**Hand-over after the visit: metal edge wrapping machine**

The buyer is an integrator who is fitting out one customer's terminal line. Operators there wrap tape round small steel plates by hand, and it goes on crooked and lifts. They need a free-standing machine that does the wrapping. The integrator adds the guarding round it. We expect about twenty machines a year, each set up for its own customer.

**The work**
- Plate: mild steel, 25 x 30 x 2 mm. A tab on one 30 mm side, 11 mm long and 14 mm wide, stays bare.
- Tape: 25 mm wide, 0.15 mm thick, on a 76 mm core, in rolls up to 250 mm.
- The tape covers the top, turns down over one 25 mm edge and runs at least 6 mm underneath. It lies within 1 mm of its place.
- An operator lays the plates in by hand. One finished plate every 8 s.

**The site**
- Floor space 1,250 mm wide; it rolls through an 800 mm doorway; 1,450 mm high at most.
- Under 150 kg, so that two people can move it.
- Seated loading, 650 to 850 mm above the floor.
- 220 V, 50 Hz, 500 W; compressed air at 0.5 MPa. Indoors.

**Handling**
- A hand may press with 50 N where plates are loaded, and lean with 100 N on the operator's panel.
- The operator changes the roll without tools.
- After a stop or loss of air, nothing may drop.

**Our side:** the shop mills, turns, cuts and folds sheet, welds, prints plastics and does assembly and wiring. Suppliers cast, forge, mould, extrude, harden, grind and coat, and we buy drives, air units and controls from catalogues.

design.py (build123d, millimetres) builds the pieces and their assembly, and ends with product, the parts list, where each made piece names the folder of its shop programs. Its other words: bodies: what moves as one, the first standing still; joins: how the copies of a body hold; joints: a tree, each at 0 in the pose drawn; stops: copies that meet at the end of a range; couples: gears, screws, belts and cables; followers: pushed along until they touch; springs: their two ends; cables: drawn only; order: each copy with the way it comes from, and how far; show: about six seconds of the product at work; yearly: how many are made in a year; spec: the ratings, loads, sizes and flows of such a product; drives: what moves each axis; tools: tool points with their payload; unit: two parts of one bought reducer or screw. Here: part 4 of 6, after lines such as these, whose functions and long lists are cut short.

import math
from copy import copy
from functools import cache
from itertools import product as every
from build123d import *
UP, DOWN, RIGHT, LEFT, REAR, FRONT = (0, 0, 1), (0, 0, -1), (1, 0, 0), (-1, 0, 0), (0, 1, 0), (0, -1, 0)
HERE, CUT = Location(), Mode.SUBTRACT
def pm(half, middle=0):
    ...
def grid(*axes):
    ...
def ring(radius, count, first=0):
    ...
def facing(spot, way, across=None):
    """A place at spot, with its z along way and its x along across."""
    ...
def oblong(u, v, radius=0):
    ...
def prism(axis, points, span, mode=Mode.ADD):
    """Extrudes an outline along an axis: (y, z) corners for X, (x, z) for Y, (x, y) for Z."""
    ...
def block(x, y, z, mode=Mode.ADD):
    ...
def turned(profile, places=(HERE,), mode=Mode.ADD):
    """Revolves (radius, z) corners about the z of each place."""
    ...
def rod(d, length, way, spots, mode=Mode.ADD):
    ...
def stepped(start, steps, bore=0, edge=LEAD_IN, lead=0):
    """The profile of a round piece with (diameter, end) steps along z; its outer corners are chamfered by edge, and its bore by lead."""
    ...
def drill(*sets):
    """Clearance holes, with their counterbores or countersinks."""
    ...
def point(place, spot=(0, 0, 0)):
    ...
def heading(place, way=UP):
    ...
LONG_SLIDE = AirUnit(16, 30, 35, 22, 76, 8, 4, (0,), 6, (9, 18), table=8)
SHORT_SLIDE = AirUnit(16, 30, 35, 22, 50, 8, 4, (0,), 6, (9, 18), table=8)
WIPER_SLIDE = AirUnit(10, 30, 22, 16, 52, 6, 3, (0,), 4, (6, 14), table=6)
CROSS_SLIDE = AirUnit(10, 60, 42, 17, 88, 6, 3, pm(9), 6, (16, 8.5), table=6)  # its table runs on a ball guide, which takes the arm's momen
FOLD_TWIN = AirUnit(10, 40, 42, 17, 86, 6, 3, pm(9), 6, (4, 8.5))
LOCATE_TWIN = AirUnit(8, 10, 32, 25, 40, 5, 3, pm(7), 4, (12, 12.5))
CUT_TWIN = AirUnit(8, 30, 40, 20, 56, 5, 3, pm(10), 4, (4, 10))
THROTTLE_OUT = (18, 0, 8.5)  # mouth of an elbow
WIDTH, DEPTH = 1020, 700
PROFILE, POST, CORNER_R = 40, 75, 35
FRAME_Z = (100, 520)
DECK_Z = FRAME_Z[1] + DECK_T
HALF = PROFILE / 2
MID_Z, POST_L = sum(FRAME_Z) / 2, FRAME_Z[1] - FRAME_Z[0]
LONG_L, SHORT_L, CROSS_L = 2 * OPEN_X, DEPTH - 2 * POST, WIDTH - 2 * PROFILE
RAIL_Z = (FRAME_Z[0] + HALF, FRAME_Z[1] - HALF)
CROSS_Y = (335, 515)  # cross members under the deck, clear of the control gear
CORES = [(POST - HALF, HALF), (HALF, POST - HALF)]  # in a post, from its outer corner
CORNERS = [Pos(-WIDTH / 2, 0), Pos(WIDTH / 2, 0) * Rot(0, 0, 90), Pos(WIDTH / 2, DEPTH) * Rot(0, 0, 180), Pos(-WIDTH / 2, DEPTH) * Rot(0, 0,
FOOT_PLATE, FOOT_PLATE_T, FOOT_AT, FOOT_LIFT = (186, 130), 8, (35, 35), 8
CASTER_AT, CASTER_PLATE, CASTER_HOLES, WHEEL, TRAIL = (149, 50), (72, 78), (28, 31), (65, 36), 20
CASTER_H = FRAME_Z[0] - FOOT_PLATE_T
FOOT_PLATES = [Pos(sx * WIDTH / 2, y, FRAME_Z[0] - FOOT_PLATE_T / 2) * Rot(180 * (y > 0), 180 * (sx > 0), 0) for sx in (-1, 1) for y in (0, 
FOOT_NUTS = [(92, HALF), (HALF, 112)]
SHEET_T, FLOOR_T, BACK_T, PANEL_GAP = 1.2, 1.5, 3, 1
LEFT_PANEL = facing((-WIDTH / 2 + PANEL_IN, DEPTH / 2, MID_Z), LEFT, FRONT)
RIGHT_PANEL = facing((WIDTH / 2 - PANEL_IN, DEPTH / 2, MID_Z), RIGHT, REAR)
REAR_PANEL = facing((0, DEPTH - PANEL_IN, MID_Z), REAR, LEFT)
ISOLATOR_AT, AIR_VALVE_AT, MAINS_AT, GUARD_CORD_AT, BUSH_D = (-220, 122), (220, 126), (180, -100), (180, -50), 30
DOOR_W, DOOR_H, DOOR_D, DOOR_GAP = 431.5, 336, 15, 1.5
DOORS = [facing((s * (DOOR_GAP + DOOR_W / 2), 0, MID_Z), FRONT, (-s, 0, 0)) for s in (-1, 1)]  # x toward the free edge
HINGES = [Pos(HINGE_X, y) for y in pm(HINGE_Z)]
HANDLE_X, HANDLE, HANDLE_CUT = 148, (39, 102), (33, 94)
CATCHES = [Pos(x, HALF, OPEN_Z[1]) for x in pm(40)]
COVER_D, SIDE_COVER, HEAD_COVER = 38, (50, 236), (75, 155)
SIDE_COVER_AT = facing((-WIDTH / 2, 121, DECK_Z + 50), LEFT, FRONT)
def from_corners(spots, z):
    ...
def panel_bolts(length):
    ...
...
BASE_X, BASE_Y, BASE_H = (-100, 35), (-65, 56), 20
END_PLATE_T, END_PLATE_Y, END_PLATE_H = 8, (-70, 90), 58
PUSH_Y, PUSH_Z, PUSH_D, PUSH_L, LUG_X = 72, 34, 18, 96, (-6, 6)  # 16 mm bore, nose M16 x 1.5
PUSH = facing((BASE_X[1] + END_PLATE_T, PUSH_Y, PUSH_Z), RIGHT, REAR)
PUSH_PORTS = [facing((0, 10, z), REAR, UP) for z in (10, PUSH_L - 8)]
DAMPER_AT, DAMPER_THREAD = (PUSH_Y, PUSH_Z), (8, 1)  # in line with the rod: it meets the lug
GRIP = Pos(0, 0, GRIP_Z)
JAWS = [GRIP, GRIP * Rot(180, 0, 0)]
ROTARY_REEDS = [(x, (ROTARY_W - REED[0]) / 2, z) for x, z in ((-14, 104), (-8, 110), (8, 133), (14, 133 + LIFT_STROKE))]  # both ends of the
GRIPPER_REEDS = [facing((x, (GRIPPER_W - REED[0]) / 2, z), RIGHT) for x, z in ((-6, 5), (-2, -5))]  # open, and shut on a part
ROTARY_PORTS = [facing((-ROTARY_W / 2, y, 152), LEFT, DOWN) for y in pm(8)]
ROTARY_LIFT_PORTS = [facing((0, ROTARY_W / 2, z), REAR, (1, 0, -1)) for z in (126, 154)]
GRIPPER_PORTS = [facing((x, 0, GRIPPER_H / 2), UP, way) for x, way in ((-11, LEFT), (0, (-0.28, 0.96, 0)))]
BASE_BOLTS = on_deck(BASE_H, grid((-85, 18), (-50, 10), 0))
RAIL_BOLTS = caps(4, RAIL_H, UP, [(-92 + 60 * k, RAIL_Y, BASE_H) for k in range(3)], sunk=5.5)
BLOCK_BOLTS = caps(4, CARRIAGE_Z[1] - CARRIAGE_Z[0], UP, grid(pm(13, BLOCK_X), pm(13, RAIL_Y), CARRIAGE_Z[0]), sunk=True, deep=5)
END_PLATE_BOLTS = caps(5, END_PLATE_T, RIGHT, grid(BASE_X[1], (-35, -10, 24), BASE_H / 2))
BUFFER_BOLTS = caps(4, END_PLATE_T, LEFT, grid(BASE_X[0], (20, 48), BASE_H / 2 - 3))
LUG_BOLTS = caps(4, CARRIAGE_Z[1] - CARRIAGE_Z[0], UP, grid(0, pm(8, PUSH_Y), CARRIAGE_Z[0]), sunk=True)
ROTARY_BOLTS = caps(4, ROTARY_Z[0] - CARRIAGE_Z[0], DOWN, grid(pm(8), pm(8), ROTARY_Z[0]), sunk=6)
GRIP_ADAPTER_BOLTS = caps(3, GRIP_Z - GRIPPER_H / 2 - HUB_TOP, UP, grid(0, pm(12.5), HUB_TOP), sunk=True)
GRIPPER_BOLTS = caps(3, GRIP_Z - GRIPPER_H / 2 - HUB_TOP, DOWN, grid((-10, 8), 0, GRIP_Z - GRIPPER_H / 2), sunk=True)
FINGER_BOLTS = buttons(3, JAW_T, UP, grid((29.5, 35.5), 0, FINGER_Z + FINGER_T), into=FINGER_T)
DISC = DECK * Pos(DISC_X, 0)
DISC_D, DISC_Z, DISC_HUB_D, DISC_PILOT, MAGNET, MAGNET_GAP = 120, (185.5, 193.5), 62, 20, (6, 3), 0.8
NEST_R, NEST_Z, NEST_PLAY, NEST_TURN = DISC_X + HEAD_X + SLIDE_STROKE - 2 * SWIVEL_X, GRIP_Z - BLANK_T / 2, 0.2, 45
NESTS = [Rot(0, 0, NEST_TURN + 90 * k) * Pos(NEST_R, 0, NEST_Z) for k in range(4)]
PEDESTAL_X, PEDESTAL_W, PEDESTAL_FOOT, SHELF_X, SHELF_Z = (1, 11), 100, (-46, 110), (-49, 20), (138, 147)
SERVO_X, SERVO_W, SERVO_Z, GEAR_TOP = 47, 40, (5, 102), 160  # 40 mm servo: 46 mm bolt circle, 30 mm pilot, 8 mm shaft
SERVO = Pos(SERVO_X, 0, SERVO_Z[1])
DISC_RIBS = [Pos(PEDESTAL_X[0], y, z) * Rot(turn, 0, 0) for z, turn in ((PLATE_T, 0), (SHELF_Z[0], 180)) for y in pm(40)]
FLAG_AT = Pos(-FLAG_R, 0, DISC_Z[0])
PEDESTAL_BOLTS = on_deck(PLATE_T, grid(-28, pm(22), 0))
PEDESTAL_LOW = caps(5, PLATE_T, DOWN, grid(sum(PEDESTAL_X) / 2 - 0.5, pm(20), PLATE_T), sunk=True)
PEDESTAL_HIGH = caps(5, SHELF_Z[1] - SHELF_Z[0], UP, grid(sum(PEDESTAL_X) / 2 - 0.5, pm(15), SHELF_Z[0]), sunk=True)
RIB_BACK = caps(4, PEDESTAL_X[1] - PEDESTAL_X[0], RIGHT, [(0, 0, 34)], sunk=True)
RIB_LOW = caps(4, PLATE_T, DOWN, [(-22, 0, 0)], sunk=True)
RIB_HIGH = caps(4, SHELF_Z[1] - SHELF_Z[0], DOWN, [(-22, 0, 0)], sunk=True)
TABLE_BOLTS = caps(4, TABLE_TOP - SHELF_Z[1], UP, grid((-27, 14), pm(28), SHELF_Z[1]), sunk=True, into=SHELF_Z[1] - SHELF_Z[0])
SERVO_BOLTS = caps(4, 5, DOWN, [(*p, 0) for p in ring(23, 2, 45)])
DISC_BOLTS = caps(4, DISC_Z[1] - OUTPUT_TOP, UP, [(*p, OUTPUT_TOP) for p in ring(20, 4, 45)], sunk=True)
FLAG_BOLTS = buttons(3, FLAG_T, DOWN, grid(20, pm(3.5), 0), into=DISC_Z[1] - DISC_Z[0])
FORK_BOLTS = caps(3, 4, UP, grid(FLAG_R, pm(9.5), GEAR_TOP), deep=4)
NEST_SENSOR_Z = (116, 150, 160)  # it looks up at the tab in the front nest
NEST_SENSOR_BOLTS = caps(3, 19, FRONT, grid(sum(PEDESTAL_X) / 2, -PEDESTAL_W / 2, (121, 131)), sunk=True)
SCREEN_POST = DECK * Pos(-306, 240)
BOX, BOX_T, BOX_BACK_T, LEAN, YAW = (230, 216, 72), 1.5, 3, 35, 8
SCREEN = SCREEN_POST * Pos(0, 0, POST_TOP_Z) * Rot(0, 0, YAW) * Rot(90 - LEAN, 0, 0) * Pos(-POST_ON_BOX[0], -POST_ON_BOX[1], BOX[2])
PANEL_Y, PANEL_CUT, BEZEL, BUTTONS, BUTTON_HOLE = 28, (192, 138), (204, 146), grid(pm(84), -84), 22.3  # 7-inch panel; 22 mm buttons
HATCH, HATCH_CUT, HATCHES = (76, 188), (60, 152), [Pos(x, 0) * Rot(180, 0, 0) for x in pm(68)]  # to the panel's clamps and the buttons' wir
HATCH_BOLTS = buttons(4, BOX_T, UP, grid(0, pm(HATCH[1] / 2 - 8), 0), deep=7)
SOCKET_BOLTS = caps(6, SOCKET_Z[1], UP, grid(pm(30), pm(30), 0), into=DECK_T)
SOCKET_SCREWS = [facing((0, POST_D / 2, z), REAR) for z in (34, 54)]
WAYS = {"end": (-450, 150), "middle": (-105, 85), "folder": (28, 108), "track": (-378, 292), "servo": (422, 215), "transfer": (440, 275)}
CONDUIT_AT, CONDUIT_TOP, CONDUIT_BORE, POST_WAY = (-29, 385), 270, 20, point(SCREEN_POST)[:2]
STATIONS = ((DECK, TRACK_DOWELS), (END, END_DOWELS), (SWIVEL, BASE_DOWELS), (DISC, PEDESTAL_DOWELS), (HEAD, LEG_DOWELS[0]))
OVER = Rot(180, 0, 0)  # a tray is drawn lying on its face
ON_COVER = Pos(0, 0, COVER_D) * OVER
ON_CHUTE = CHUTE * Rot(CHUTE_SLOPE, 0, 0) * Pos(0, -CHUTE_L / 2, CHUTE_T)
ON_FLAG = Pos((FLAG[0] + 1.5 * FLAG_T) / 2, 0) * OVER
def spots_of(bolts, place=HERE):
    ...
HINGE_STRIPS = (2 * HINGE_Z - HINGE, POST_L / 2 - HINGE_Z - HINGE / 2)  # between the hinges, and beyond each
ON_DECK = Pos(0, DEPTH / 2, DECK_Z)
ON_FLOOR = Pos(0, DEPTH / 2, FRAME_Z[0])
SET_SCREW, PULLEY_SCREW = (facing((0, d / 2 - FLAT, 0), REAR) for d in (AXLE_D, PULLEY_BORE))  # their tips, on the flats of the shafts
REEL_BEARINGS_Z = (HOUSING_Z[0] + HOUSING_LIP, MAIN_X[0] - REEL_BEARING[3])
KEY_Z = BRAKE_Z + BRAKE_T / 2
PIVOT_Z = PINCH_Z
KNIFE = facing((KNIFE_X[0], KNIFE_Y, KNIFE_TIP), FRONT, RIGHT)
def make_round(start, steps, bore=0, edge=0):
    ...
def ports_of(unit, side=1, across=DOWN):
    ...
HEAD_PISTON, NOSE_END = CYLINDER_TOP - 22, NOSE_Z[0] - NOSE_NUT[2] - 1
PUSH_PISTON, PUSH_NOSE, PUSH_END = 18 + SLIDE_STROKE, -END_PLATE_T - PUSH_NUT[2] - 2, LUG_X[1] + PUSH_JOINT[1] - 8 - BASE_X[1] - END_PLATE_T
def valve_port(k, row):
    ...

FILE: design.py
def make_key():
    with BuildPart() as part:
        with BuildSketch(Plane((0, 0, 0), x_dir=UP, z_dir=REAR)):
            SlotOverall(KEY[1], KEY[0])
        extrude(amount=KEY[0])
    return part.part


def make_wing_screw():
    with BuildPart() as part:
        turned(stepped(0, [(5, 22), (9, 28)], edge=0))
        prism("Y", [(-4, 23), (4, 23), (12, 30, 2), (11, 39, 3), (0, 33), (-11, 39, 3), (-12, 30, 2)], pm(1.5))
    return part.part


def make_index_plunger():
    with BuildPart() as part:
        turned([(0, -22), (4, -22), (4, 0), (6.5, 0), (6.5, 4), (4, 4), (4, 8), (7, 8), (7, 17), (12.5, 22), (12.5, 27), (9, 31), (0, 32)])
    return part.part


def make_fibre_head():
    return make_round(-SIDE_T + 0.5, [(4, 0), (7, 2.5), (4, 8)])


def make_side_view_head():
    return make_round(-SENSOR_REACH, [(SENSOR_SLEEVE, 0.5 - SIDE_T), (4, 0), (7, 2.5), (4, 8)])


def make_amplifier():
    w, d, h = AMPLIFIER
    with BuildPart() as part:
        block(pm(w / 2), (HANGER_T, HANGER_T + d), (50, 50 + h))
        drill(AMPLIFIER_BOLTS)
    return part.part


NEST_EYE = (sum(PEDESTAL_X) / 2, -NEST_R - BLANK_X / 2)


def make_nest_sensor():
    with BuildPart() as part:
        block(PEDESTAL_X, (-PEDESTAL_W / 2 - NEST_SENSOR_BOLTS.thick, -PEDESTAL_W / 2), NEST_SENSOR_Z[:2])
        rod(7, NEST_SENSOR_Z[2] - NEST_SENSOR_Z[1], UP, [(*NEST_EYE, NEST_SENSOR_Z[1])])
        drill(NEST_SENSOR_BOLTS)
    return part.part


# ================================================================ bought: controls
def make_din_rail():
    side = [(13.5, 0), (13.5, 6.5), (17.5, 6.5), (17.5, 7.5), (12.5, 7.5), (12.5, 1)]
    with BuildPart() as part:
        prism("X", [(DIN_Y + y, z) for y, z in side + [(-y, z) for y, z in side[::-1]]], pm(DIN_L / 2))
        drill(DIN_BOLTS)
    return part.part


def make_rail_device(name):
    _, w, h, d = ON_RAIL[name]
    with BuildPart() as part:
        step = min(h / 2 - 10, 30)
        prism("X", [(-h / 2, 2), (h / 2, 2), (h / 2, d - 14), (step, d - 14), (step, d), (-step, d), (-step, d - 14), (-h / 2, d - 14)], pm(w / 2))
        block(pm(w / 2), pm(13.55), (0, 7.5), CUT)
        block(pm(w / 2), pm(17.55), (6.5, 7.5), CUT)
        rod(5, 3, DOWN, grid([10 * k + 5 for k in range(-int(w // 20), int(w // 20))], pm(h / 2 - 5), d - 14), CUT)  # terminal screws
    return part.part


def make_drive(name):
    _, w, h, d = ON_PLATE[name]
    with BuildPart() as part:
        block(pm(w / 2), (-h, 0), (0, d))
        block(pm(w / 2 + 12), pm(10, -h / 2), (0, LUG_T))
        for k in range(4):
            block(pm(w / 2 - 6), pm(1.5, -h + 8 + 7 * k), (d - 3, d), CUT)  # cooling slots
        drill(lug_bolts(name))
    return part.part


def make_duct():
    with BuildPart() as part:
        block(pm(DIN_L / 2), pm(DUCT_W / 2, DUCT_Y), (0, DUCT_H))
        block(pm(DIN_L / 2), pm(DUCT_W / 2 - 2, DUCT_Y), (DUCT_BOLTS.thick, DUCT_H), CUT)
        with Locations(*grid(list(range(-380, 381, DUCT_PITCH)), DUCT_Y, DUCT_H / 2 + 5)):
            Box(10, DUCT_W, DUCT_H - 10, mode=CUT)
        drill(DUCT_BOLTS)
    return part.part


LUG_END = (0, 18, 3)


def make_earth_stud():
    return make_round(0, [EARTH_STUD[:2], (EARTH_BOLT.d, EARTH_STUD[2])])


def make_earth_lug():
    with BuildPart() as part:
        prism("Z", oblong(pm(5), (-5, LUG_END[1]), 2), (0, EARTH_BOLT.thick))
        block(pm(3), (9, LUG_END[1]), (0, 2 * LUG_END[2]))
        drill(EARTH_BOLT)
    return part.part


GLASS, GLASS_ROOM = (BEZEL[0] - 5, 102), 1.2


def make_touch_panel():
    with BuildPart() as part:
        prism("Z", oblong(pm(BEZEL[0] / 2), pm(BEZEL[1] / 2), 4), (0, 6))
        block(pm(PANEL_CUT[0] / 2 - 0.3), pm(PANEL_CUT[1] / 2 - 0.3), (-30, 0))
        block(pm(GLASS[0] / 2 + GLASS_ROOM), pm(GLASS[1] / 2 + GLASS_ROOM), (4.5, 6), CUT)
    return part.part


def make_touch_glass():
    with BuildPart() as part:
        block(pm(GLASS[0] / 2), pm(GLASS[1] / 2), (4.5, 6))
        block(pm(77), pm(43), (5.4, 6), CUT)
    return part.part


def make_button_body(collar, height):
    return make_round(-42, [(22, 0), (collar, height)])


def make_button_head(d, z):
    with BuildPart() as part:
        turned([(0, z), (0.35 * d, z), (d / 2, z + 4), (d / 2, z + 11), (0.4 * d, z + 15), (0, z + 17)])
    return part.part


# ================================================================ where each copy sits, and the order in which it goes in
PLACES, BODIES, JOINS, SCREWS = {}, {"frame": []}, [], {}


def named(piece, places, body="frame"):
    """Books copies of a piece on a body, and gives their names."""
    names = []
    for place in places if isinstance(places, list) else [places]:
        PLACES.setdefault(piece, []).append(place)
        names.append(f"{piece}-{len(PLACES[piece])}")
    BODIES.setdefault(body, []).extend(names)
    return names


def step(names, way, travel=150):
    return {"put": names, "from": list(way), "travel": travel}


def put(piece, places, way=UP, body="frame", travel=150, join=None):
    """One step. join: the copy that these are joined to, and how."""
    names = named(piece, places, body)
    JOINS.extend([name, *join] for name in names if join)
    return [step(names, way, travel)]


def unit(way, *parts, travel=150):
    """The parts of one bought unit, as (piece, place, body), go in together."""
    return [step([name for part in parts for name in named(*part)], way, travel)]


def group(name, way, *steps, travel=400, first=None):
    """Built aside. first: a short move off its seat, before it leaves along way."""
    way_in = {"put": ["@" + name], "path": [list(first), [travel * v for v in way]]} if first else step(["@" + name], way, travel)
    return [{"group": name, "steps": sum(steps, [])}, way_in]


def aside(steps, shifts):
    """These steps are done with some copies slid off their places."""
    return [{**one, "aside": shifts} for one in steps]


def screw_name(head, d, length):
    SCREWS[name := f"{head} screw M{d}x{length}"] = (head, d, length)
    return name


def fasten(bolts, *places, body="frame"):
    """Drives a set of screws, one step for each way that they point."""
    ways = {}
    for seat in bolts.on(*places or [HERE]).seats:
        ways.setdefault(tuple(heading(seat)), []).append(seat * Pos(0, 0, bolts.grip))
    return sum((put(screw_name(bolts.head, bolts.d, bolts.length), spots, way, body, bolts.length + bolts.sunk + 2) for way, spots in ways.items()), [])


def set_screw(d, length, tip, body="frame"):
    return put(screw_name("Set", d, length), tip * Pos(0, 0, length), heading(tip), body, 30)


def t_nuts(along, *sets):
    """They slide in together. Each set is (thread, spots, the way that its slot opens)."""
    return unit(along, *[(f"T-nut M{d}", [facing(spot, way, along) for spot in spots]) for d, spots, way in sets if spots], travel=CROSS_L)


def last(piece):
    return f"{piece}-{len(PLACES[piece])}"


def bearing(size, place, way, outer, inner, tight):
    """outer, inner: the bodies of its rings. tight: the ring that turns, and the copy that it is pressed to."""
    steps = unit(way, (f"Bearing {size} outer ring", place, outer), (f"Bearing {size} inner ring", place, inner), travel=120)
    JOINS.append([last(f"Bearing {size} {tight[0]} ring"), tight[1], "press"])
    return steps


def dowels(place, spots, *hosts):
    """A round pin and a diamond pin, whose lands lie across the line between them."""
    a, b = map(Vector, spots)
    return (put("Dowel 6x20", place * Pos(a) * Pos(0, 0, -DOWEL[1] / 2), travel=30, join=(hosts[0], "press"))
            + put("Diamond pin", place * facing(b, UP, b - a), travel=30, join=(hosts[-1], "press")))


def throttles(ports, body="frame", piece="Throttle"):
    return sum((put(piece, port, heading(port), body, 12) for port in ports), [])


def reeds(places, ways, body, host):
    return sum((put("Reed switch", place, way, body, 10, (host, "clamp")) for place, way in zip(places, ways)), [])


def air_unit(name, u, place, on, moves, way, ports, out=0, piece="Throttle"):
    """A guided cylinder, with its two reed switches and its two throttles."""
    steps = unit(way, (f"{name} body", place, on), (f"{name} slider", place * Pos(0, 0, out), moves))
    steps += reeds([place * Pos(*spot) for spot in u.switches()], [heading(place, side if u.table else REAR) for side in (RIGHT, LEFT)], on, last(f"{name} body"))
    return steps + throttles([place * port for port in ports], on, piece)


def stepper(place, on, moves):
    return unit(heading(place, DOWN), ("Stepper motor", place, on), ("Stepper end cap", place, on), ("Stepper rotor", place, moves))


def near(spots, axis, value, z):
    return [p for p in spots if abs(p[axis] - value) < 0.1 and abs(p[2] - z) < 0.1]


RAIL_NUTS = TOP_NUTS + from_corners(FOOT_NUTS, FRAME_Z[0])


def framed_rail(name, centre, along, outward, *nuts, extra=()):
    """A rail with its T-nuts and its two corner connectors; it slides down between two posts."""
    top, long, front = centre[2] > MID_Z, along == RIGHT, outward == FRONT
    piece, length, across = ("Long rail", LONG_L, 1) if long else ("Short rail", SHORT_L, 0)
    steps = put(piece, facing(centre, along, UP))
    steps += t_nuts(along, (8, near(RAIL_NUTS, across, centre[across], FRAME_Z[top]), UP if top else DOWN), *nuts) + list(extra)
    inward = Vector(DOWN if top else UP)
    for end, post in zip((-1, 1), POSTS_AT[outward]):
        u = Vector(along) * -end
        corner = Vector(centre) - u * (length / 2) + inward * HALF
        place = facing(corner, outward, u if u.cross(inward).dot(Vector(outward)) > 0 else inward)
        steps += put("Slot connector" if front else "Corner block", place, tuple(-u), travel=60, join=(last(piece), "clamp"))
        JOINS.append([last("Slot connector" if front else "Corner block"), f"Corner post-{post}", "clamp"])
    return group(name, UP, steps, travel=POST_L + 50)


POSTS_AT = {FRONT: (1, 2), REAR: (4, 3), LEFT: (1, 4), RIGHT: (2, 3)}
SIDE_X = WIDTH / 2 - HALF


def strips(piece, spots, outward, along, into):
    return sum((put(piece, facing(spot, along, Vector(along).cross(Vector(outward))), outward, travel=20, join=(host, "snap")) for spot, host in zip(spots, into)), [])


def earth(place, host, body="frame"):
    """A weld stud on the inside of a sheet, with its ring terminal and nut."""
    way, lug = heading(place), place * Pos(0, 0, EARTH_STUD[1])
    return put("Earth stud", place, way, body, 20, (host, "weld")) + put("Earth lug", lug, way, body, 20) + put("Earth nut", lug * Pos(0, 0, EARTH_BOLT.thick), way, body, 20)


DOOR_EARTHS = [place * facing((60 - DOOR_W / 2, 0, -SHEET_T), DOWN, (-s, 0, 0)) for place, s in zip(DOORS, (-1, 1))]
PANEL_EARTHS = [panel * facing((x, 60, 0), DOWN, RIGHT) for panel, x in ((LEFT_PANEL, -100), (RIGHT_PANEL, 100), (REAR_PANEL, 380))]


def door(k, body):
    place, hinges = DOORS[k], [DOORS[k] * hinge for hinge in HINGES]
    steps = put("Door", place * OVER, FRONT, body)
    steps += put("Clinch nut M5", [seat * Pos(0, 0, -SHEET_T) * OVER for seat in HINGE_DOOR.on(*hinges).seats], REAR, body, 20, (last("Door"), "press"))
    steps += put("Handle", place * Pos(HANDLE_X, 0), FRONT, body, 30, (last("Door"), "snap"))
    steps += earth(DOOR_EARTHS[k], last("Door"), body)
    for hinge in hinges:
        steps += unit(FRONT, ("Hinge post leaf", hinge, "frame"), ("Hinge door leaf", hinge, body))
    return group(body, FRONT, steps, fasten(HINGE_DOOR, *hinges, body=body)) + fasten(HINGE_POST, *hinges)


def cover(piece, place, bolts, *screws):
    way = heading(place)
    return put("Cover spacer", [place * seat for seat in bolts.seats], way) + put(piece, place * ON_COVER, way) + fasten(bolts.only(*screws), place)


def flange(piece, bolts):
    washers = [REEL_AT * seat * Pos(0, 0, FLANGE_T) for seat in bolts.seats]
    return put(piece, REEL_AT, LEFT, "reel") + put("Flange washer", washers, LEFT, "reel", 20) + fasten(bolts, REEL_AT, body="reel")


CASTERS = [Pos(*spot) for spot in from_corners([CASTER_AT], 0)]
FEET = [Pos(*spot) for spot in from_corners([FOOT_AT], 0)]
REEL_AT, IDLER_AT, DRIVE_AT = HEAD * REEL, DECK * IDLER, DECK * DRIVE
FEED_AT = HEAD * facing((0, FEED_Y, FEED_Z), LEFT, REAR)
ISOLATOR, AIR_VALVE, MAINS = RIGHT_PANEL * Pos(*ISOLATOR_AT), LEFT_PANEL * Pos(*AIR_VALVE_AT), RIGHT_PANEL * Pos(*MAINS_AT)
GUARD_CORD = RIGHT_PANEL * Pos(*GUARD_CORD_AT)
LIFT_PORTS, CROSS_PORTS, WIPER_PORTS = ports_of(LONG_SLIDE, across=(0, -0.5, -0.866)), ports_of(CROSS_SLIDE, across=REAR), ports_of(WIPER_SLIDE, across=REAR)
PRESS_PORTS, GATE_PORTS = ports_of(SHORT_SLIDE, -1, (0, 1, -1)), ports_of(SHORT_SLIDE, -1, REAR)
LOCATE_PORTS = [ports_of(LOCATE_TWIN)[0], ports_of(LOCATE_TWIN, -1)[1]]
FOLD_PORTS, CUT_PORTS = ports_of(FOLD_TWIN, -1, FRONT), ports_of(CUT_TWIN, across=(0, 0.5, -0.866))
BAND_Z = (HEAD_PISTON - 15, HEAD_PISTON - HEAD_STROKE - 12)
PUSH_BANDS = [SWIVEL * PUSH * Pos(0, 0, z) * Rot(0, 0, 180) for z in (PUSH_PISTON - 8, PUSH_PISTON - SLIDE_STROKE + 7)]

CABINET = (
    put("Foot plate", FOOT_PLATES)
    + put("Corner post", [Pos(0, 0, FRAME_Z[0]) * corner for corner in CORNERS], travel=50) + fasten(POST_BOTTOM)
    + sum((t_nuts(UP, (5, spots_of(HINGE_POST.on(*[place * hinge for hinge in HINGES])), FRONT)) for place in DOORS), [])
    + sum((framed_rail(f"{name} {level} rail", (x, DEPTH / 2, z), REAR, way, (6, near(spots_of(BEARER_BOLTS.on(*BEARERS)), 0, x, z - HALF), DOWN))
           for level, z in zip(("lower", "upper"), RAIL_Z) for name, x, way in (("left", -SIDE_X, LEFT), ("right", SIDE_X, RIGHT))), [])
    + sum((framed_rail(f"rear {level} rail", (0, DEPTH - HALF, z), RIGHT, REAR, (6, near(spots_of(BACK_BOLTS.on(BACK)), 1, DEPTH - PROFILE, z), FRONT)) for level, z in zip(("lower", "upper"), RAIL_Z)), [])
    + put("Floor bearer", BEARERS, DOWN, travel=50) + fasten(BEARER_BOLTS, *BEARERS)
    + group("floor", UP, put("Floor panel", ON_FLOOR), put("Drain grommet", Pos(*DRAIN_AT, FRAME_Z[0]), travel=20, join=("Floor panel-1", "snap")),
            put("Clinch nut M4", [MANIFOLD * seat * Pos(0, 0, -FLOOR_T) * OVER for seat in MANIFOLD_BOLTS.seats], DOWN, travel=20, join=("Floor panel-1", "press")),
            put("Valve manifold", MANIFOLD), fasten(MANIFOLD_BOLTS, MANIFOLD), travel=POST_L + 50)
    + fasten(FLOOR_BOLTS)
    + group("controls", UP, put("Control plate", BACK),
            *[put(f"Clinch nut M{d}", [BACK * seat * Pos(0, 0, -BACK_T) * OVER for seat in seats], REAR, travel=20, join=("Control plate-1", "press")) for d, seats in ((4, CONTROL_NUTS), (5, [MAIN_EARTH]))],
            put("DIN rail", BACK, FRONT), fasten(DIN_BOLTS, BACK), put("Wiring duct", BACK, FRONT), fasten(DUCT_BOLTS, BACK),
            *[put(name, BACK * Pos(size[0], DIN_Y), LEFT, travel=DIN_L + 100, join=("DIN rail-1", "clamp")) for name, size in ON_RAIL.items()],  # each slides on from the left end
            *[put(name, BACK * Pos(x, LOW_ROW_Y), FRONT) + fasten(lug_bolts(name), BACK * Pos(x, LOW_ROW_Y)) for name, size in ON_PLATE.items() for x in size[0]],
            put("Earth lug", BACK * MAIN_EARTH, FRONT), fasten(EARTH_BOLT, BACK * MAIN_EARTH), travel=POST_L + 50, first=(0, -10, 0))
    + fasten(BACK_BOLTS, BACK)
    + framed_rail("front lower rail", (0, HALF, RAIL_Z[0]), RIGHT, FRONT)
    + framed_rail("front upper rail", (0, HALF, RAIL_Z[1]), RIGHT, FRONT, (5, spots_of(CATCH_BOLTS.on(*CATCHES)), DOWN), extra=put("Door catch", CATCHES, DOWN) + fasten(CATCH_BOLTS, *CATCHES))
    + fasten(RAIL_BOTTOM)
    + sum((unit(DOWN, ("Caster fork", place), ("Caster wheel", place * facing((0, -TRAIL, WHEEL[0] / 2), RIGHT))) for place in CASTERS), []) + fasten(CASTER_BOLTS, *CASTERS)
    + sum((group(f"foot {k}", DOWN, unit(UP, ("Levelling foot", place), ("Foot pad", place)), put("Foot nut", place * Pos(0, 0, CASTER_H - 6)), travel=40) for k, place in enumerate(FEET, 1)), [])  # wound up, as for moving
    + group("deck", UP, put("Deck", ON_DECK),
            *[group(f"cross member {k}", DOWN, put("Cross member", facing((0, y, RAIL_Z[1]), RIGHT, UP)), t_nuts(RIGHT, (8, near(CROSS_NUTS, 1, y, FRAME_Z[1]), UP))) for k, y in enumerate(CROSS_Y, 1)],
            fasten(CROSS_TOP), *[dowels(place, spots, "Deck-1") for place, spots in STATIONS],
            put("Grommet", [Pos(*p, DECK_Z) for p in WAYS.values()], join=("Deck-1", "snap")), put("Grommet", Pos(*POST_WAY, FRAME_Z[1]) * OVER, DOWN, join=("Deck-1", "snap")),
            put("Earth lug", DECK_EARTH, DOWN), fasten(EARTH_BOLT, DECK_EARTH),
            put("Stand leg", [HEAD * leg for leg in STAND_LEGS]), fasten(STAND_BOLTS, *[HEAD * leg for leg in STAND_LEGS]))
    + fasten(POST_TOP) + fasten(RAIL_TOP))

TRACK = group(
    "track", UP,
    put("Rear plate", DECK), put("Track spacer", [DECK * s for s in SPACERS], FRONT), fasten(SPACER_BOLTS[1], *[DECK * s for s in SPACERS]),
    put("Belt bed", DECK, FRONT), fasten(BED_BOLTS[1], DECK),
    group("drive pulley", FRONT, put("Drive shaft", DRIVE_AT, body="drive pulley"), put("Drive pulley", DRIVE_AT, FRONT, "drive pulley"), set_screw(5, 16, DRIVE_AT * PULLEY_SCREW, "drive pulley"),
          *[bearing("698", DRIVE_AT * Pos(0, 0, z), way, "frame", "drive pulley", ("inner", "Drive shaft-1")) for z, way in ((SHOULDER, REAR), (-SHOULDER - TRACK_BEARING[3], FRONT))]),
    group("idler", FRONT, put("Idler pulley", IDLER_AT, body="idler"),
          *[bearing("698", IDLER_AT * Pos(0, 0, z), way, "idler", "frame", ("outer", "Idler pulley-1")) for z, way in ((PULLEY_W / 2 - TRACK_BEARING[3], REAR), (-PULLEY_W / 2, FRONT))],
          put("Idler axle", IDLER_AT, FRONT), put("Axle collar", IDLER_AT * Pos(0, 0, PULLEY_W / 2), REAR), put("Axle collar", IDLER_AT * Pos(0, 0, -SHOULDER), FRONT)),
    put("Belt", DECK, FRONT), put("Front plate", DECK, FRONT), fasten(SPACER_BOLTS[-1], *[DECK * s for s in SPACERS]), fasten(BED_BOLTS[-1], DECK),
    *[fasten(b, DECK) for b in TENSION.values()], put("End stop", DECK, RIGHT), *[fasten(b, DECK) for b in STOP_BOLTS.values()],
    *[put("Guide", DECK * place, heading(place)) + fasten(GUIDE_BOLTS, DECK * place) for place in GUIDES[-1] + GUIDES[1]],
    put("Coupling", DRIVE_AT * Pos(0, 0, TRACK_OUT + 4), REAR, "drive pulley", join=("Drive shaft-1", "clamp")),
    put("Motor mount", DECK * TRACK_MOTOR, REAR), stepper(DECK * TRACK_MOTOR, "frame", "drive pulley"), fasten(TRACK_MOTOR_BOLTS, DECK * TRACK_MOTOR),
    put("Load fence", DECK), fasten(FENCE_BOLTS, DECK), put("Fibre sensor", [DECK * place for place in FIBRES], REAR),
    *[put(piece, place, REAR) + fasten(HANGER_BOLTS, place) + put("Sensor amplifier", place, REAR) + fasten(AMPLIFIER_BOLTS, place)
      for piece, place in zip(("Hanger", "Short hanger"), [DECK * place for place in HANGERS])],
    put("Chute", DECK * ON_CHUTE), put("Chute lip", DECK), fasten(CHUTE_BOLTS, DECK), travel=200)
JOINS.append(["Coupling-1", "Stepper rotor-1", "clamp"])
ALL_LEGS = [DECK * leg for leg in LEGS[-1] + LEGS[1]]
TRACK = (group("track stand", UP, put("Track foot", DECK), put("Track leg", ALL_LEGS), fasten(LEG_BOTTOM, *ALL_LEGS)) + fasten(TRACK_FOOT, DECK)
         + TRACK + fasten(LEG_TOP, *ALL_LEGS))

END_STATION = (
    group("end stand", UP, put("End foot", END), put("End upright", END), fasten(END_UPRIGHT, END), put("End rib", END, LEFT), fasten(END_RIB_FOOT, END), fasten(END_RIB_BACK, END))
    + fasten(END_FOOT, END)
    + group("end lift", UP, air_unit("End lift", LONG_SLIDE, END * END_LIFT, "frame", "end lift", UP, LIFT_PORTS, LONG_SLIDE.stroke)) + fasten(END_LIFT_BOLTS, END * END_LIFT)
    + put("Cross bracket", END, body="end lift") + fasten(CROSS_BRACKET_BOLTS, END * END_LIFT_OUT, body="end lift")
    + group("end arm", UP, air_unit("Cross cylinder", CROSS_SLIDE, END * END_CROSS, "end lift", "end cross", UP, CROSS_PORTS),
            put("Reach arm", END, REAR, "end cross"), fasten(REACH_BOLTS, END * END_CROSS, body="end cross"),
            group("wiper", REAR, air_unit("Wiper slide", WIPER_SLIDE, END * WIPER, "end cross", "wiper", UP, WIPER_PORTS, piece="Grey throttle"),
                  put("Tilt plate", END, REAR, "end cross"), fasten(WIPER_BOLTS, END * WIPER, body="end cross"),
                  put("Wiper pad", END * WIPER, DOWN, "wiper"), fasten(WIPER_PAD_BOLTS, END * WIPER, body="wiper"),
                  put("Suction cup", END * WIPER * CUP, DOWN, "wiper", 12), throttles([END * WIPER * CUP_PORT], "wiper", "Elbow")),
            fasten(TILT_BOLTS, END, body="end cross"))
    + fasten(END_CROSS_BOLTS, END * END_CROSS, body="end lift"))

MIDDLE_STATION = (
    group("press", UP, air_unit("Station slide", SHORT_SLIDE, MID * PRESS, "frame", "press", UP, PRESS_PORTS, piece="Grey throttle"), put("Press arm", MID, REAR), fasten(PRESS_BOLTS, MID * PRESS),
          put("Press pad", MID, DOWN, "press"), put("Press foot", MID, DOWN, "press"), fasten(PRESS_PAD_BOLTS, MID * PRESS, body="press"),
          put("Middle upright", MID, FRONT), fasten(ARM_BOLTS, MID))
    + fasten(MID_UPRIGHT, MID)
    + group("gate", FRONT, air_unit("Station slide", SHORT_SLIDE, MID * GATE, "frame", "gate", UP, []), put("Gate bracket", MID, REAR), fasten(GATE_BOLTS, MID * GATE),
            put("Gate adapter", MID, body="gate"), fasten(GATE_ADAPTER_BOLTS, MID * GATE, body="gate"))
    + fasten(GATE_BRACKET, MID) + throttles([MID * GATE * port for port in GATE_PORTS], piece="Grey throttle")
    + group("locator", FRONT, air_unit("Locator cylinder", LOCATE_TWIN, MID * LOCATE, "gate", "locator", UP, LOCATE_PORTS),
            put("Locator", MID, REAR, "locator"), fasten(LOCATOR_BOLTS, MID * LOCATE, body="locator"), first=(0, 0, 45))
    + fasten(LOCATE_BOLTS, MID * LOCATE, body="gate"))

FOLD_AXIS, FOLD_HINGE = (HEAD * LEVER * facing((0, *spot), RIGHT) for spot in (FOLD_ROLLER_AT, (0, 0)))
FOLD_SEATS = [HEAD * LEVER * Pos(sum(LEVER_X) / 2, FOLD_SPRING_Y, z) for z in FOLD_SPRING_Z]
FOLDING = (
    put("Folder bracket", HEAD, FRONT) + fasten(FOLD_BRACKET_BOLTS, HEAD) + put("Folder base", HEAD) + fasten(FOLD_BASE_BOLTS, HEAD)
    + group("folder", UP, air_unit("Folder cylinder", FOLD_TWIN, HEAD * FOLDER, "frame", "folder", UP, FOLD_PORTS),
            put("Folder yoke", HEAD, REAR, "folder"), fasten(FOLD_YOKE_BOLTS, HEAD * FOLDER, body="folder"), put("Fold spring", FOLD_SEATS[0], body="folder"),
            put("Fold lever", HEAD * LEVER, body="fold lever"), put("Pivot screw", HEAD * LEVER * facing((LEVER_X[0], 0, 0), LEFT), LEFT, "fold lever"),
            put("Folding roller", FOLD_AXIS, RIGHT, "folding roller"), put("Roller stud", FOLD_AXIS, RIGHT, "fold lever"))
    + fasten(FOLDER_BOLTS, HEAD * FOLDER))

PINCH_AXIS, PIVOT = HEAD * facing((0, FEED_Y, PINCH_Z), RIGHT), HEAD * facing((0, PIVOT_Y, PIVOT_Z), RIGHT)
PINCH_SEAT, ENTRY_AXIS = (0, SPRING_Y, SPRING_Z[0]), HEAD * facing((0, *ENTRY_AT), RIGHT)
CARRIAGE = dict(body="carriage")
TAPE_HEAD = (
    dowels(HEAD, LEG_DOWELS[STAND_Z[0]], "Stand leg-1", "Stand leg-2") + put("Stand bridge", HEAD) + fasten(BRIDGE_BOLTS, *[HEAD * leg for leg in STAND_LEGS]) + dowels(HEAD, SADDLE_DOWELS, "Stand bridge-1")
    + group("column", UP, put("Stand saddle", HEAD), dowels(HEAD, COLUMN_DOWELS, "Stand saddle-1"), put("Column", HEAD), fasten(COLUMN_BOLTS, HEAD),
            put("Dowel 6x20", HEAD * facing(MAIN_DOWEL, RIGHT) * Pos(0, 0, -DOWEL[1] / 2), RIGHT, travel=30, join=("Column-1", "press")))
    + fasten(SADDLE_BOLTS, HEAD)
    + group(
        "head", UP, put("Head plate", HEAD), unit(RIGHT, ("Head rail", HEAD), ("Head block", [HEAD * b for b in HEAD_BLOCKS], "carriage")),
        fasten(HEAD_RAIL_BOLTS.only(0, 1, 4), HEAD), aside(fasten(HEAD_RAIL_BOLTS.only(2, 3), HEAD), {"Head block-1": [0, 0, -25], "Head block-2": [0, 0, 17]}),
        group(
            "carriage", RIGHT, put("Left cheek", HEAD, **CARRIAGE),
            put("Dowel 3x12", [HEAD * facing(spot, RIGHT) * Pos(0, 0, -SMALL_DOWEL[1] / 2) for spot in TAMP_DOWELS + ANVIL_DOWELS], RIGHT, "carriage", 20, ("Left cheek-1", "press")),
            put("Cutter bracket", HEAD, LEFT, **CARRIAGE), fasten(CUTTER_BRACKET_BOLTS, HEAD, **CARRIAGE),
            group("cutter", DOWN, air_unit("Cutter cylinder", CUT_TWIN, HEAD * CUTTER, "carriage", "knife", UP, CUT_PORTS),
                  put("Knife holder", HEAD, RIGHT, "knife"), fasten(HOLDER_BOLTS, HEAD * CUTTER, body="knife"), put("Knife", HEAD * KNIFE, FRONT, "knife"), fasten(KNIFE_BOLTS, HEAD, body="knife")),
            fasten(CUTTER_BOLTS, HEAD * CUTTER, **CARRIAGE),
            put("Tamp block", HEAD, RIGHT, **CARRIAGE), fasten(TAMP_BOLTS[-1], HEAD, **CARRIAGE), put("Tamp pad", HEAD, DOWN, **CARRIAGE), fasten(PAD_BOLTS, HEAD, **CARRIAGE),
            group("anvil", RIGHT, *[put(piece, HEAD, **CARRIAGE) for piece in ("Anvil", "Tape guide", "Knife guard")], fasten(GUARD_BOLTS, HEAD, **CARRIAGE)), fasten(ANVIL_BOLTS, HEAD, **CARRIAGE),
            throttles([HEAD * VACUUM_PORT, HEAD * BLOW_PORT], "carriage", "Elbow"), put("Floating joint", HEAD, **CARRIAGE),
            put("Spring bar", HEAD, RIGHT, **CARRIAGE), fasten(BAR_BOLTS[-1], HEAD, **CARRIAGE),
            group("feed", RIGHT, put("Right cheek", HEAD, **CARRIAGE), stepper(HEAD * FEED_MOTOR, "carriage", "feed roller"), fasten(FEED_MOTOR_BOLTS, HEAD * FEED_MOTOR, **CARRIAGE),
                  put("Feed roller", FEED_AT, LEFT, "feed roller"), set_screw(5, 16, FEED_AT * Pos(0, 0, -6) * SET_SCREW, "feed roller")),
            fasten(TAMP_BOLTS[1], HEAD, **CARRIAGE), fasten(BAR_BOLTS[1], HEAD, **CARRIAGE), put("Stop block", HEAD, RIGHT, **CARRIAGE), fasten(STOP_BLOCK_BOLTS, HEAD, **CARRIAGE),
            group("pinch arm", DOWN, put("Pinch yoke", HEAD, body="pinch arm"), put("Pinch roller", PINCH_AXIS, UP, "pinch roller"),
                  put("Dowel 4x26", PINCH_AXIS * Pos(0, 0, -13), RIGHT, "pinch arm", join=("Pinch yoke-1", "press")), put("Pinch spring", HEAD * Pos(*PINCH_SEAT), **CARRIAGE)),
            put("Dowel 5x40", PIVOT * Pos(0, 0, LEFT_OUT + 0.5), LEFT, "carriage", join=("Left cheek-1", "press")),
            put("Entry roller", ENTRY_AXIS, UP, "entry roller"), put("Dowel 5x40", ENTRY_AXIS * Pos(0, 0, LEFT_OUT + 0.5), LEFT, "carriage", join=("Left cheek-1", "press"))),
        fasten(HEAD_BLOCK_BOLTS, *[HEAD * b for b in HEAD_BLOCKS], **CARRIAGE),
        group("face plate", UP, put("Face plate", HEAD), put("Nose plate", HEAD, DOWN), fasten(NOSE_BOLTS, HEAD), put("Valve post", HEAD, REAR), fasten(VALVE_POST_BOLTS, HEAD),
              put("Check valve", HEAD, REAR), fasten(CHECK_BOLTS, HEAD), throttles([HEAD * port for port in CHECK_PORTS]), throttles([HEAD * PILOT_PORT], piece="Elbow"),
              put("Plunger bracket", HEAD, REAR), fasten(KNOB_BOLTS, HEAD), put("Bumper", HEAD * BUMPER_AT, DOWN), put("Index plunger", HEAD * facing((FACE_X, *PLUNGER_AT), RIGHT), RIGHT),
              unit(UP, ("Head cylinder", HEAD), ("Head cylinder rod", HEAD, "carriage"), ("Cylinder switch", [HEAD * Pos(0, 0, z) for z in BAND_Z])),
              put("Nose nut M22", HEAD * Pos(0, 0, NOSE_Z[0] - NOSE_NUT[2]), DOWN, travel=40), throttles([HEAD * port for port in CYLINDER_PORTS])),
        fasten(FACE_BOLTS, HEAD),
        *[put("Guide roller", HEAD * place, RIGHT, f"guide roller {k}") + put("Shoulder screw", HEAD * place * Pos(0, 0, MAIN_X[1]), RIGHT) for k, place in enumerate(GUIDE_ROLLERS, 1)],
        put("Tape sensor", HEAD * TAPE_SENSOR, LEFT), put("Vacuum ejector", HEAD, LEFT), fasten(EJECTOR_BOLTS, HEAD), put("Junction box", HEAD, LEFT), fasten(JUNCTION_BOLTS, HEAD),
        cover("Head cover", HEAD * HEAD_COVER_AT, HEAD_COVER_BOLTS, 1), put("Cover knob", HEAD * HEAD_COVER_AT * HEAD_COVER_BOLTS.seats[0] * Pos(0, 0, COVER_D), LEFT, travel=60),
        put("Reel arm", HEAD, LEFT), fasten(REEL_ARM_BOLTS, HEAD),
        group("reel housing", LEFT, put("Reel housing", REEL_AT), put("Friction washer", REEL_AT * Pos(0, 0, HOUSING_Z[0] - FELT_T), LEFT, join=("Reel housing-1", "glue"))), fasten(HOUSING_BOLTS, REEL_AT),
        group("reel shaft", RIGHT, put("Reel shaft", REEL_AT, body="reel"), bearing("6902", REEL_AT * Pos(0, 0, REEL_BEARINGS_Z[1]), LEFT, "frame", "reel", ("inner", "Reel shaft-1")),
              put("Bearing spacer", REEL_AT, LEFT, "reel"), bearing("6902", REEL_AT * Pos(0, 0, REEL_BEARINGS_Z[0]), LEFT, "frame", "reel", ("inner", "Reel shaft-1"))),
        put("Key", REEL_AT * Pos(0, REEL_STUD_D / 2 - 2.5, KEY_Z - 2), UP, "reel", join=("Reel shaft-1", "press")), put("Brake disc", REEL_AT * Pos(0, 0, BRAKE_Z) * Rot(0, 0, 90), LEFT, "reel"),
        put("Brake spring", REEL_AT * Pos(0, 0, SPRING_END := BRAKE_Z - BRAKE_SPRING["fitted_length"]), LEFT, "reel"),
        put("Brake washer", REEL_AT * Pos(0, 0, SPRING_END) * OVER, LEFT, "reel"), put("Brake nut", REEL_AT * Pos(0, 0, SPRING_END - 2.5) * OVER, LEFT, "reel"),
        group("inner flange", RIGHT, put("Reel hub", REEL_AT, body="reel"), put("Core ring", REEL_AT * Pos(0, 0, sum(CORE_GROOVE) / 2), RIGHT, "reel", 30), flange("Inner flange", INNER_FLANGE_BOLTS)),
        put(screw_name("Cap", 5, 16), REEL_AT * HUB_SCREW * Pos(0, 0, 16), UP, "reel", 20),
        put("Tape roll", REEL_AT, RIGHT, "reel"),
        group("outer flange", RIGHT, put("Reel collar", REEL_AT, body="reel"), flange("Outer flange", OUTER_FLANGE_BOLTS)),
        put("Wing screw", REEL_AT * THUMB_SCREW, UP, "reel"), first=(DOWEL[1] / 2 + 2, 0, 0))
    + fasten(MAIN_BOLTS, HEAD) + [{"put": named("Tape web", HEAD), "in_place": "threaded"}]
    + put("Conduit", Pos(*CONDUIT_AT, DECK_Z)) + put("Conduit cuff", Pos(*CONDUIT_AT, DECK_Z), join=("Conduit-1", "press")))

SLIDE, DAMPER = dict(body="slide"), SWIVEL * facing((BASE_X[0], *DAMPER_AT), RIGHT)
TRANSFER = (
    group("slide base", UP, put("Slide base", SWIVEL),
          unit(UP, ("Slide rail", SWIVEL), ("Slide block", SWIVEL, "slide"), ("Block seal", SWIVEL, "slide")), fasten(RAIL_BOLTS.only(0, 1), SWIVEL),
          aside(fasten(RAIL_BOLTS.only(2), SWIVEL), {name: [-SLIDE_STROKE, 0, 0] for name in ("Slide block-1", "Block seal-1")}),
          put("Slide end plate", SWIVEL, RIGHT), fasten(END_PLATE_BOLTS, SWIVEL), put("Buffer plate", SWIVEL, LEFT), fasten(BUFFER_BOLTS, SWIVEL),
          put("Damper", DAMPER, LEFT), put("Damper nut", DAMPER * Pos(0, 0, -END_PLATE_T) * OVER, LEFT),
          unit(RIGHT, ("Push cylinder", SWIVEL * PUSH), ("Push cylinder rod", SWIVEL * PUSH, "slide"), ("Push cylinder switch", PUSH_BANDS)),
          put("Nose nut M16", SWIVEL * PUSH * Pos(0, 0, -END_PLATE_T) * OVER, LEFT, travel=30), throttles([SWIVEL * PUSH * port for port in PUSH_PORTS]),
          put("Push joint", SWIVEL * facing((LUG_X[1], PUSH_Y, PUSH_Z), RIGHT, REAR), LEFT, "slide", 20), put("Rod lug", SWIVEL, LEFT, "slide", 20))
    + fasten(BASE_BOLTS, SWIVEL)
    + group("swivel", UP, put("Carriage plate", SWIVEL, **SLIDE), put("Swivel boss", SWIVEL, **SLIDE),
            unit(UP, ("Rotary actuator", SWIVEL, "slide"), ("Rotary actuator piston", SWIVEL, "lift"), ("Rotary actuator table", SWIVEL, "swivel")), fasten(ROTARY_BOLTS, SWIVEL, **SLIDE),
            throttles([SWIVEL * port for port in ROTARY_PORTS], "slide"), reeds([SWIVEL * Pos(*spot) for spot in ROTARY_REEDS], 4 * [REAR], "slide", "Rotary actuator-1"),
            group("gripper", UP, unit(UP, ("Gripper", SWIVEL * GRIP, "swivel"), ("Gripper jaw", SWIVEL * JAWS[0], "upper jaw"), ("Gripper jaw", SWIVEL * JAWS[1], "lower jaw")),
                  *[group(f"{body} finger", RIGHT, put("Finger", SWIVEL * jaw, body=body), put("Finger pad", SWIVEL * jaw, heading(jaw, DOWN), body, join=(last("Finger"), "glue")))
                    + fasten(FINGER_BOLTS, SWIVEL * jaw, body=body) for jaw, body in zip(JAWS, ("upper jaw", "lower jaw"))],
                  reeds([SWIVEL * GRIP * place for place in GRIPPER_REEDS], 2 * [REAR], "swivel", "Gripper-1"), put("Grip adapter", SWIVEL, DOWN, "swivel"), fasten(GRIPPER_BOLTS, SWIVEL, body="swivel")),
            fasten(GRIP_ADAPTER_BOLTS, SWIVEL, body="swivel"), throttles([SWIVEL * GRIP * port for port in GRIPPER_PORTS], "swivel", "Grey throttle"))
    + fasten(BLOCK_BOLTS, SWIVEL, **SLIDE) + fasten(LUG_BOLTS, SWIVEL, **SLIDE) + throttles([SWIVEL * port for port in ROTARY_LIFT_PORTS], "slide"))

RIBS = [DISC * rib for rib in DISC_RIBS]
DISC_UNIT = (
    group("pedestal", UP, put("Pedestal foot", DISC), put("Pedestal", DISC), fasten(PEDESTAL_LOW, DISC), put("Pedestal rib", RIBS, LEFT), fasten(RIB_BACK, *RIBS), fasten(RIB_LOW, *RIBS[:2]))
    + fasten(PEDESTAL_BOLTS, DISC) + put("Shelf", DISC) + fasten(PEDESTAL_HIGH, DISC) + fasten(RIB_HIGH, *RIBS[2:]) + put("Nest sensor", DISC, FRONT) + fasten(NEST_SENSOR_BOLTS, DISC)
    + group("rotary table", UP, unit(UP, ("Table housing", DISC), ("Table output", DISC, "disc"), ("Table input", DISC * Pos(SERVO_X, 0), "servo rotor")),
            unit(DOWN, ("Servo motor", DISC * SERVO), ("Servo rotor", DISC * SERVO, "servo rotor")), fasten(SERVO_BOLTS, DISC * SERVO), put("Home sensor", DISC), fasten(FORK_BOLTS, DISC))
    + fasten(TABLE_BOLTS, DISC) + put("Disc hub", DISC, body="disc")
    + group("disc", UP, put("Disc", DISC, body="disc"), put("Magnet", [DISC * nest * Pos(0, 0, -MAGNET[1] - MAGNET_GAP) for nest in NESTS], body="disc", join=("Disc-1", "glue")),
            put("Home flag", DISC * FLAG_AT * ON_FLAG, DOWN, "disc"), fasten(FLAG_BOLTS, DISC * FLAG_AT, body="disc"))
    + fasten(DISC_BOLTS, DISC, body="disc"))
JOINS.append(["Servo rotor-1", "Table input-1", "clamp"])

SCREEN_OUT, IN_BOX = heading(SCREEN), ("Screen box-1", "clamp")
START_BUTTON, STOP_BUTTON = (SCREEN * Pos(*spot) for spot in BUTTONS)
SCREEN_BACK = SCREEN * Pos(0, 0, -BOX[2])
HATCHES_AT = [SCREEN_BACK * place for place in HATCHES]

CONSOLE = (
    put("Post socket", SCREEN_POST) + fasten(SOCKET_BOLTS, SCREEN_POST)
    + group("screen", UP, put("Screen back", SCREEN_BACK),
            put("Clinch nut M4", [seat * OVER * Pos(0, 0, BOX_BACK_T) for seat in HATCH_BOLTS.on(*HATCHES_AT).seats], SCREEN_OUT, travel=20, join=("Screen back-1", "press")),
            put("Screen post", SCREEN_POST * Rot(0, 0, YAW), DOWN, join=("Screen back-1", "weld")), put("Screen box", SCREEN * OVER, SCREEN_OUT, join=("Screen back-1", "weld")))  # TIG welds
    + sum((set_screw(6, 8, SCREEN_POST * place) for place in SOCKET_SCREWS), [])
    + unit(SCREEN_OUT, ("Start button body", START_BUTTON), ("Start button", START_BUTTON)) + unit(SCREEN_OUT, ("Stop button body", STOP_BUTTON), ("Stop button", STOP_BUTTON))
    + unit(SCREEN_OUT, ("Touch panel", SCREEN * Pos(0, PANEL_Y)), ("Touch glass", SCREEN * Pos(0, PANEL_Y)))
    + put("Hatch", HATCHES_AT, heading(SCREEN, DOWN), travel=30) + fasten(HATCH_BOLTS, *HATCHES_AT))
JOINS += [[name, *IN_BOX] for name in ("Start button body-1", "Stop button body-1", "Touch panel-1")]  # each comes with its own panel clamp
JOINS.append(["Touch glass-1", "Touch panel-1", "glue"])

POSTS = [f"Corner post-{k}" for k in range(1, 5)]
STRIP_X = WIDTH / 2 - CORES[0][0]
CLADDING = (
    group("left panel", LEFT, put("Left panel", LEFT_PANEL), earth(PANEL_EARTHS[0], "Left panel-1"), unit(LEFT, ("Air valve", AIR_VALVE), ("Air valve knob", AIR_VALVE)), fasten(SWITCH_BOLTS, AIR_VALVE),
          put("Air service unit", AIR_UNIT, RIGHT), fasten(AIR_UNIT_BOLTS, AIR_UNIT))
    + fasten(panel_bolts(SHORT_L), LEFT_PANEL)
    + group("right panel", RIGHT, put("Right panel", RIGHT_PANEL), earth(PANEL_EARTHS[1], "Right panel-1"), unit(RIGHT, ("Isolator", ISOLATOR), ("Isolator knob", ISOLATOR)), fasten(SWITCH_BOLTS, ISOLATOR),
            put("Isolator shroud", ISOLATOR, LEFT, join=("Isolator-1", "press")), put("Cable gland", [MAINS * Pos(0, 0, SHEET_T), GUARD_CORD * Pos(0, 0, SHEET_T)], RIGHT), put("Gland nut", [MAINS * OVER, GUARD_CORD * OVER], LEFT)) + fasten(panel_bolts(SHORT_L), RIGHT_PANEL)
    + group("rear panel", REAR, put("Rear panel", REAR_PANEL), earth(PANEL_EARTHS[2], "Rear panel-1")) + fasten(panel_bolts(LONG_L), REAR_PANEL)
    + strips("Long strip", grid(0, DEPTH, RAIL_Z), REAR, RIGHT, ("Long rail-1", "Long rail-2")) + strips("Long strip", grid(0, 0, RAIL_Z), FRONT, RIGHT, ("Long rail-3", "Long rail-4"))
    + strips("Short strip", grid(-WIDTH / 2, DEPTH / 2, RAIL_Z), LEFT, REAR, ("Short rail-1", "Short rail-3"))
    + strips("Short strip", grid(WIDTH / 2, DEPTH / 2, RAIL_Z), RIGHT, REAR, ("Short rail-2", "Short rail-4"))
    + sum((strips("Post strip", grid(way[0] * WIDTH / 2, pm(DEPTH / 2 - CORES[0][0], DEPTH / 2), MID_Z), way, UP, [POSTS[k - 1] for k in POSTS_AT[way]]) for way in (LEFT, RIGHT)), [])
    + strips("Post strip", grid(pm(STRIP_X), DEPTH, MID_Z), REAR, UP, POSTS[:1:-1]) + strips("Middle strip", grid(pm(STRIP_X), 0, MID_Z), FRONT, UP, POSTS)
    + sum((strips("End strip", grid(pm(STRIP_X), 0, z), FRONT, UP, POSTS) for z in pm((POST_L - HINGE_STRIPS[1]) / 2, MID_Z)), [])
    + cover("Side cover", SIDE_COVER_AT, SIDE_COVER_BOLTS, 0, 1) + door(0, "left door") + door(1, "right door") + put("Scrap bin", BIN_AT, FRONT, join=("Deck-1", "rests")))

ORDER = CABINET + TRANSFER + TRACK + END_STATION + MIDDLE_STATION + FOLDING + DISC_UNIT + TAPE_HEAD + CONSOLE + CLADDING


# ================================================================ tubes and cables (spots are taken from the deck's frame)
CABLES, FREE_VALVES, FREE_TERMINALS = [], list(range(VALVES)), grid(list(range(-380, -219, DUCT_PITCH)), (13, 19, 25, 31))
TUBE, LEAD, WIRE = (4, "#e4e6e8 plastic"), (2.6, "#d4d4d0 rubber"), (4, "grey rubber")
MOTOR_CABLE, SIGNAL_CABLE, FIBRE, AIR_MAIN = (6, "black rubber"), (4, "black rubber"), (2.2, "black plastic"), (8, "#2f7fd0 plastic")
EARTH_WIRE = (3, "#9cb82c plastic")
LANES = ring(4.2, 6) + [(0, 0)] + ring(7.3, 6, 30) + ring(8.4, 6)  # where the members of a loom lie, round its middle
WIDE_LANES, CONDUIT_LANES = ring(5.5, 4), ring(6.8, 8) + [(0, 0)]


def at(spot, way=None, body="frame", place=DECK):
    return [body, Vector(point(place, spot)), Vector(heading(place, way)).normalized() if way else None]


def via(*spots, body="frame"):
    return [at(spot, body=body) for spot in spots]


def aimed(way):
    """Where no direction is given, a cable runs halfway between those of the spans on either side."""
    spans = [(b[1] - a[1]).normalized() for a, b in zip(way, way[1:])]
    return [[body, spot, aim or (spans[max(k - 1, 0)] + spans[min(k, len(spans) - 1)]).normalized()] for k, (body, spot, aim) in enumerate(way)]


def backward(way):
    return [[body, spot, aim and -aim] for body, spot, aim in way[::-1]]


def cable(kind, *ways):
    through = [[body, [round(v, 1) for v in spot], [round(v, 3) for v in aim]] for body, spot, aim in aimed(sum(ways, []))]
    CABLES.append({"d": kind[0], "finish": kind[1], "through": through})


def loom(spine, lanes, *members):
    """Cables tied side by side. A member is (kind, its way to the loom, where it joins, its way from the loom)."""
    spine, across, frames = aimed(spine), Vector(REAR), []
    for body, spot, aim in spine[::-1]:
        across = (across - aim * across.dot(aim)).normalized()
        frames.insert(0, (across, aim.cross(across)))
    for (u, v), (kind, start, first, end) in zip(lanes, members):
        cable(kind, start, [[body, spot + a * u + b * v, aim] for (body, spot, aim), (a, b) in zip(spine, frames)][first:], end)


def down_through(spot, top=8):
    return [at((*spot, DECK_Z + top), DOWN, place=HERE), at((*spot, FRAME_Z[1] - 50), DOWN, place=HERE)]


def mouth(port, body="frame"):
    return [at(THROTTLE_OUT, RIGHT, body, port)]


def leads(u, place, body, first, ways=((), ())):
    """The two switch leads of a cylinder, as members of a loom; they leave their grooves at its tail."""
    return [(LEAD, groove_end(place, spot, u.tail - 4, body) + via(*way, body=body), first, next_input()) for spot, way in zip(u.switches(), ways)]


def groove_end(place, spot, end, body):
    return [at((*spot[:2], z), DOWN, body, place) for z in (spot[2], end)]


def band(d, place, way=DOWN):
    return [at((-d / 2 - 4, 0, -7 if way == DOWN else 15), way, place=place)]


def from_lug(place, body="frame", lift=0):
    return [at(LUG_END, REAR, body, place * Pos(0, 0, lift))]


def next_valve():
    """Both ports of the next free valve."""
    k = FREE_VALVES.pop(0)
    return [[at(valve_port(k, row), DOWN, place=Pos(0, 0, 40) * MANIFOLD), at(valve_port(k, row), DOWN, place=MANIFOLD)] for row in (0, 1)]


def tubes(place, ports, body, first, ways=((), ())):
    """The two tubes of a cylinder, as members of a loom."""
    return [(TUBE, mouth(place * port, body) + via(*way, body=body), first, valve) for port, way, valve in zip(ports, ways, next_valve())]


def terminal(name, x, z=22):
    """From the duct, through one of its slots, into a device above or below it."""
    side, y = (1, DIN_Y - ON_RAIL[name][2] / 2) if name in ON_RAIL else (-1, LOW_ROW_Y)
    return [at((x, DUCT_Y + side * (DUCT_W / 2 - 4), z), (0, side, 0), place=BACK), at((x, y, z), (0, side, 0), place=BACK)]


def into_duct(name, x, z=22):
    return [at((x, DUCT_Y - 8, DUCT_H + 25), DOWN, place=BACK), *terminal(name, x, z)]


def next_input():
    return into_duct("Terminal strip", *FREE_TERMINALS.pop(0))


def front_of(name, x, y):
    return [at((x, LOW_ROW_Y + y, ON_PLATE[name][3] + out), DOWN, place=BACK) for out in (30, 0)]


def wire(start, end, kind=WIRE):
    """Along the duct, between two terminals; each is (device, x, height over the plate)."""
    (_, x0, z0), (_, x1, z1), run = start, end, math.copysign(1, end[1] - start[1])
    middle = [at((x, DUCT_Y, z), (run, 0, 0), place=BACK) for x, z in ((x0 + 26 * run, z0), (x1 - 26 * run, z1))] if abs(x1 - x0) > 52 else []
    cable(kind, backward(terminal(*start)), middle or [at(((x0 + x1) / 2, DUCT_Y, (z0 + z1) / 2), place=BACK)], terminal(*end))


# end station
loom(via((-394, -180, 268), (-418, -188, 234), body="end lift") + via((-446, -186, 176), (-460, -176, 126), (-476, -138, 88), (-474, -82, 66)) + down_through(WAYS["end"]), LANES,
     *tubes(END * END_LIFT, LIFT_PORTS, "frame", 5, (((-468, -158, 116), (-484, -128, 80)), ((-464, -158, 72), (-486, -130, 68)))),
     *tubes(END * END_CROSS, CROSS_PORTS, "end lift", 0, (((-394, -94, 278), (-374, -138, 288)), ((-404, -148, 275), (-382, -148, 286), (-378, -166, 284)))),
     *tubes(END * WIPER, WIPER_PORTS, "end cross", 0, (((-380, -84, 244), (-352, -112, 262)), ((-398, -84, 286), (-366, -116, 304)))),
     (TUBE, mouth(END * WIPER * CUP_PORT, "wiper") + via((-416, -76, 256), body="wiper") + via((-396, -82, 298), (-362, -112, 296), body="end cross"), 0, next_valve()[0]),
     *leads(LONG_SLIDE, END * END_LIFT, "frame", 6, (((-428, -140, 70), (-432, -100, 50)), ((-430, -108, 70), (-438, -80, 46)))),
     *leads(CROSS_SLIDE, END * END_CROSS, "end lift", 2, (((-432, -190, 248),), ((-438, -186, 212),))),
     *leads(WIPER_SLIDE, END * WIPER, "end cross", 0, (((-428, -68, 294), (-390, -116, 298)), ((-446, -66, 292), (-394, -118, 302)))))

# middle station
loom(via((-170, -34, 316), (-142, -48, 290), (-126, -68, 246), (-120, -86, 160), (-107, -102, 100)) + down_through(WAYS["middle"], 40), LANES,
     *tubes(MID * PRESS, PRESS_PORTS, "frame", 1, (((-210, -24, 278), (-212, -28, 308), (-184, -32, 324)), ((-186, -24, 312),))),
     *tubes(MID * GATE, GATE_PORTS, "frame", 4, (((-128, -98, 140),), ())),
     *tubes(MID * LOCATE, LOCATE_PORTS, "gate", 4, (((-184, -102, 172), (-150, -108, 138)), ((-136, -116, 170),))),
     *leads(SHORT_SLIDE, MID * PRESS, "frame", 2, (((-146, -24, 304),), ((-168, -22, 308), (-146, -48, 292)))),
     *leads(SHORT_SLIDE, MID * GATE, "frame", 5, (((-160, -84, 70),), ((-136, -84, 74),))),
     *leads(LOCATE_TWIN, MID * LOCATE, "gate", 4, (((-168, -112, 176),), ((-146, -118, 182),))))

# folder
loom(via((90, -110, 100), (62, -94, 50)) + down_through(WAYS["folder"], 2), LANES[:2] + LANES[3:5],
     *tubes(HEAD * FOLDER, FOLD_PORTS, "frame", 0),
     *leads(FOLD_TWIN, HEAD * FOLDER, "frame", 0, (((56, -160, 182), (88, -160, 190), (108, -140, 152)), ((92, -158, 174), (106, -146, 146)))))
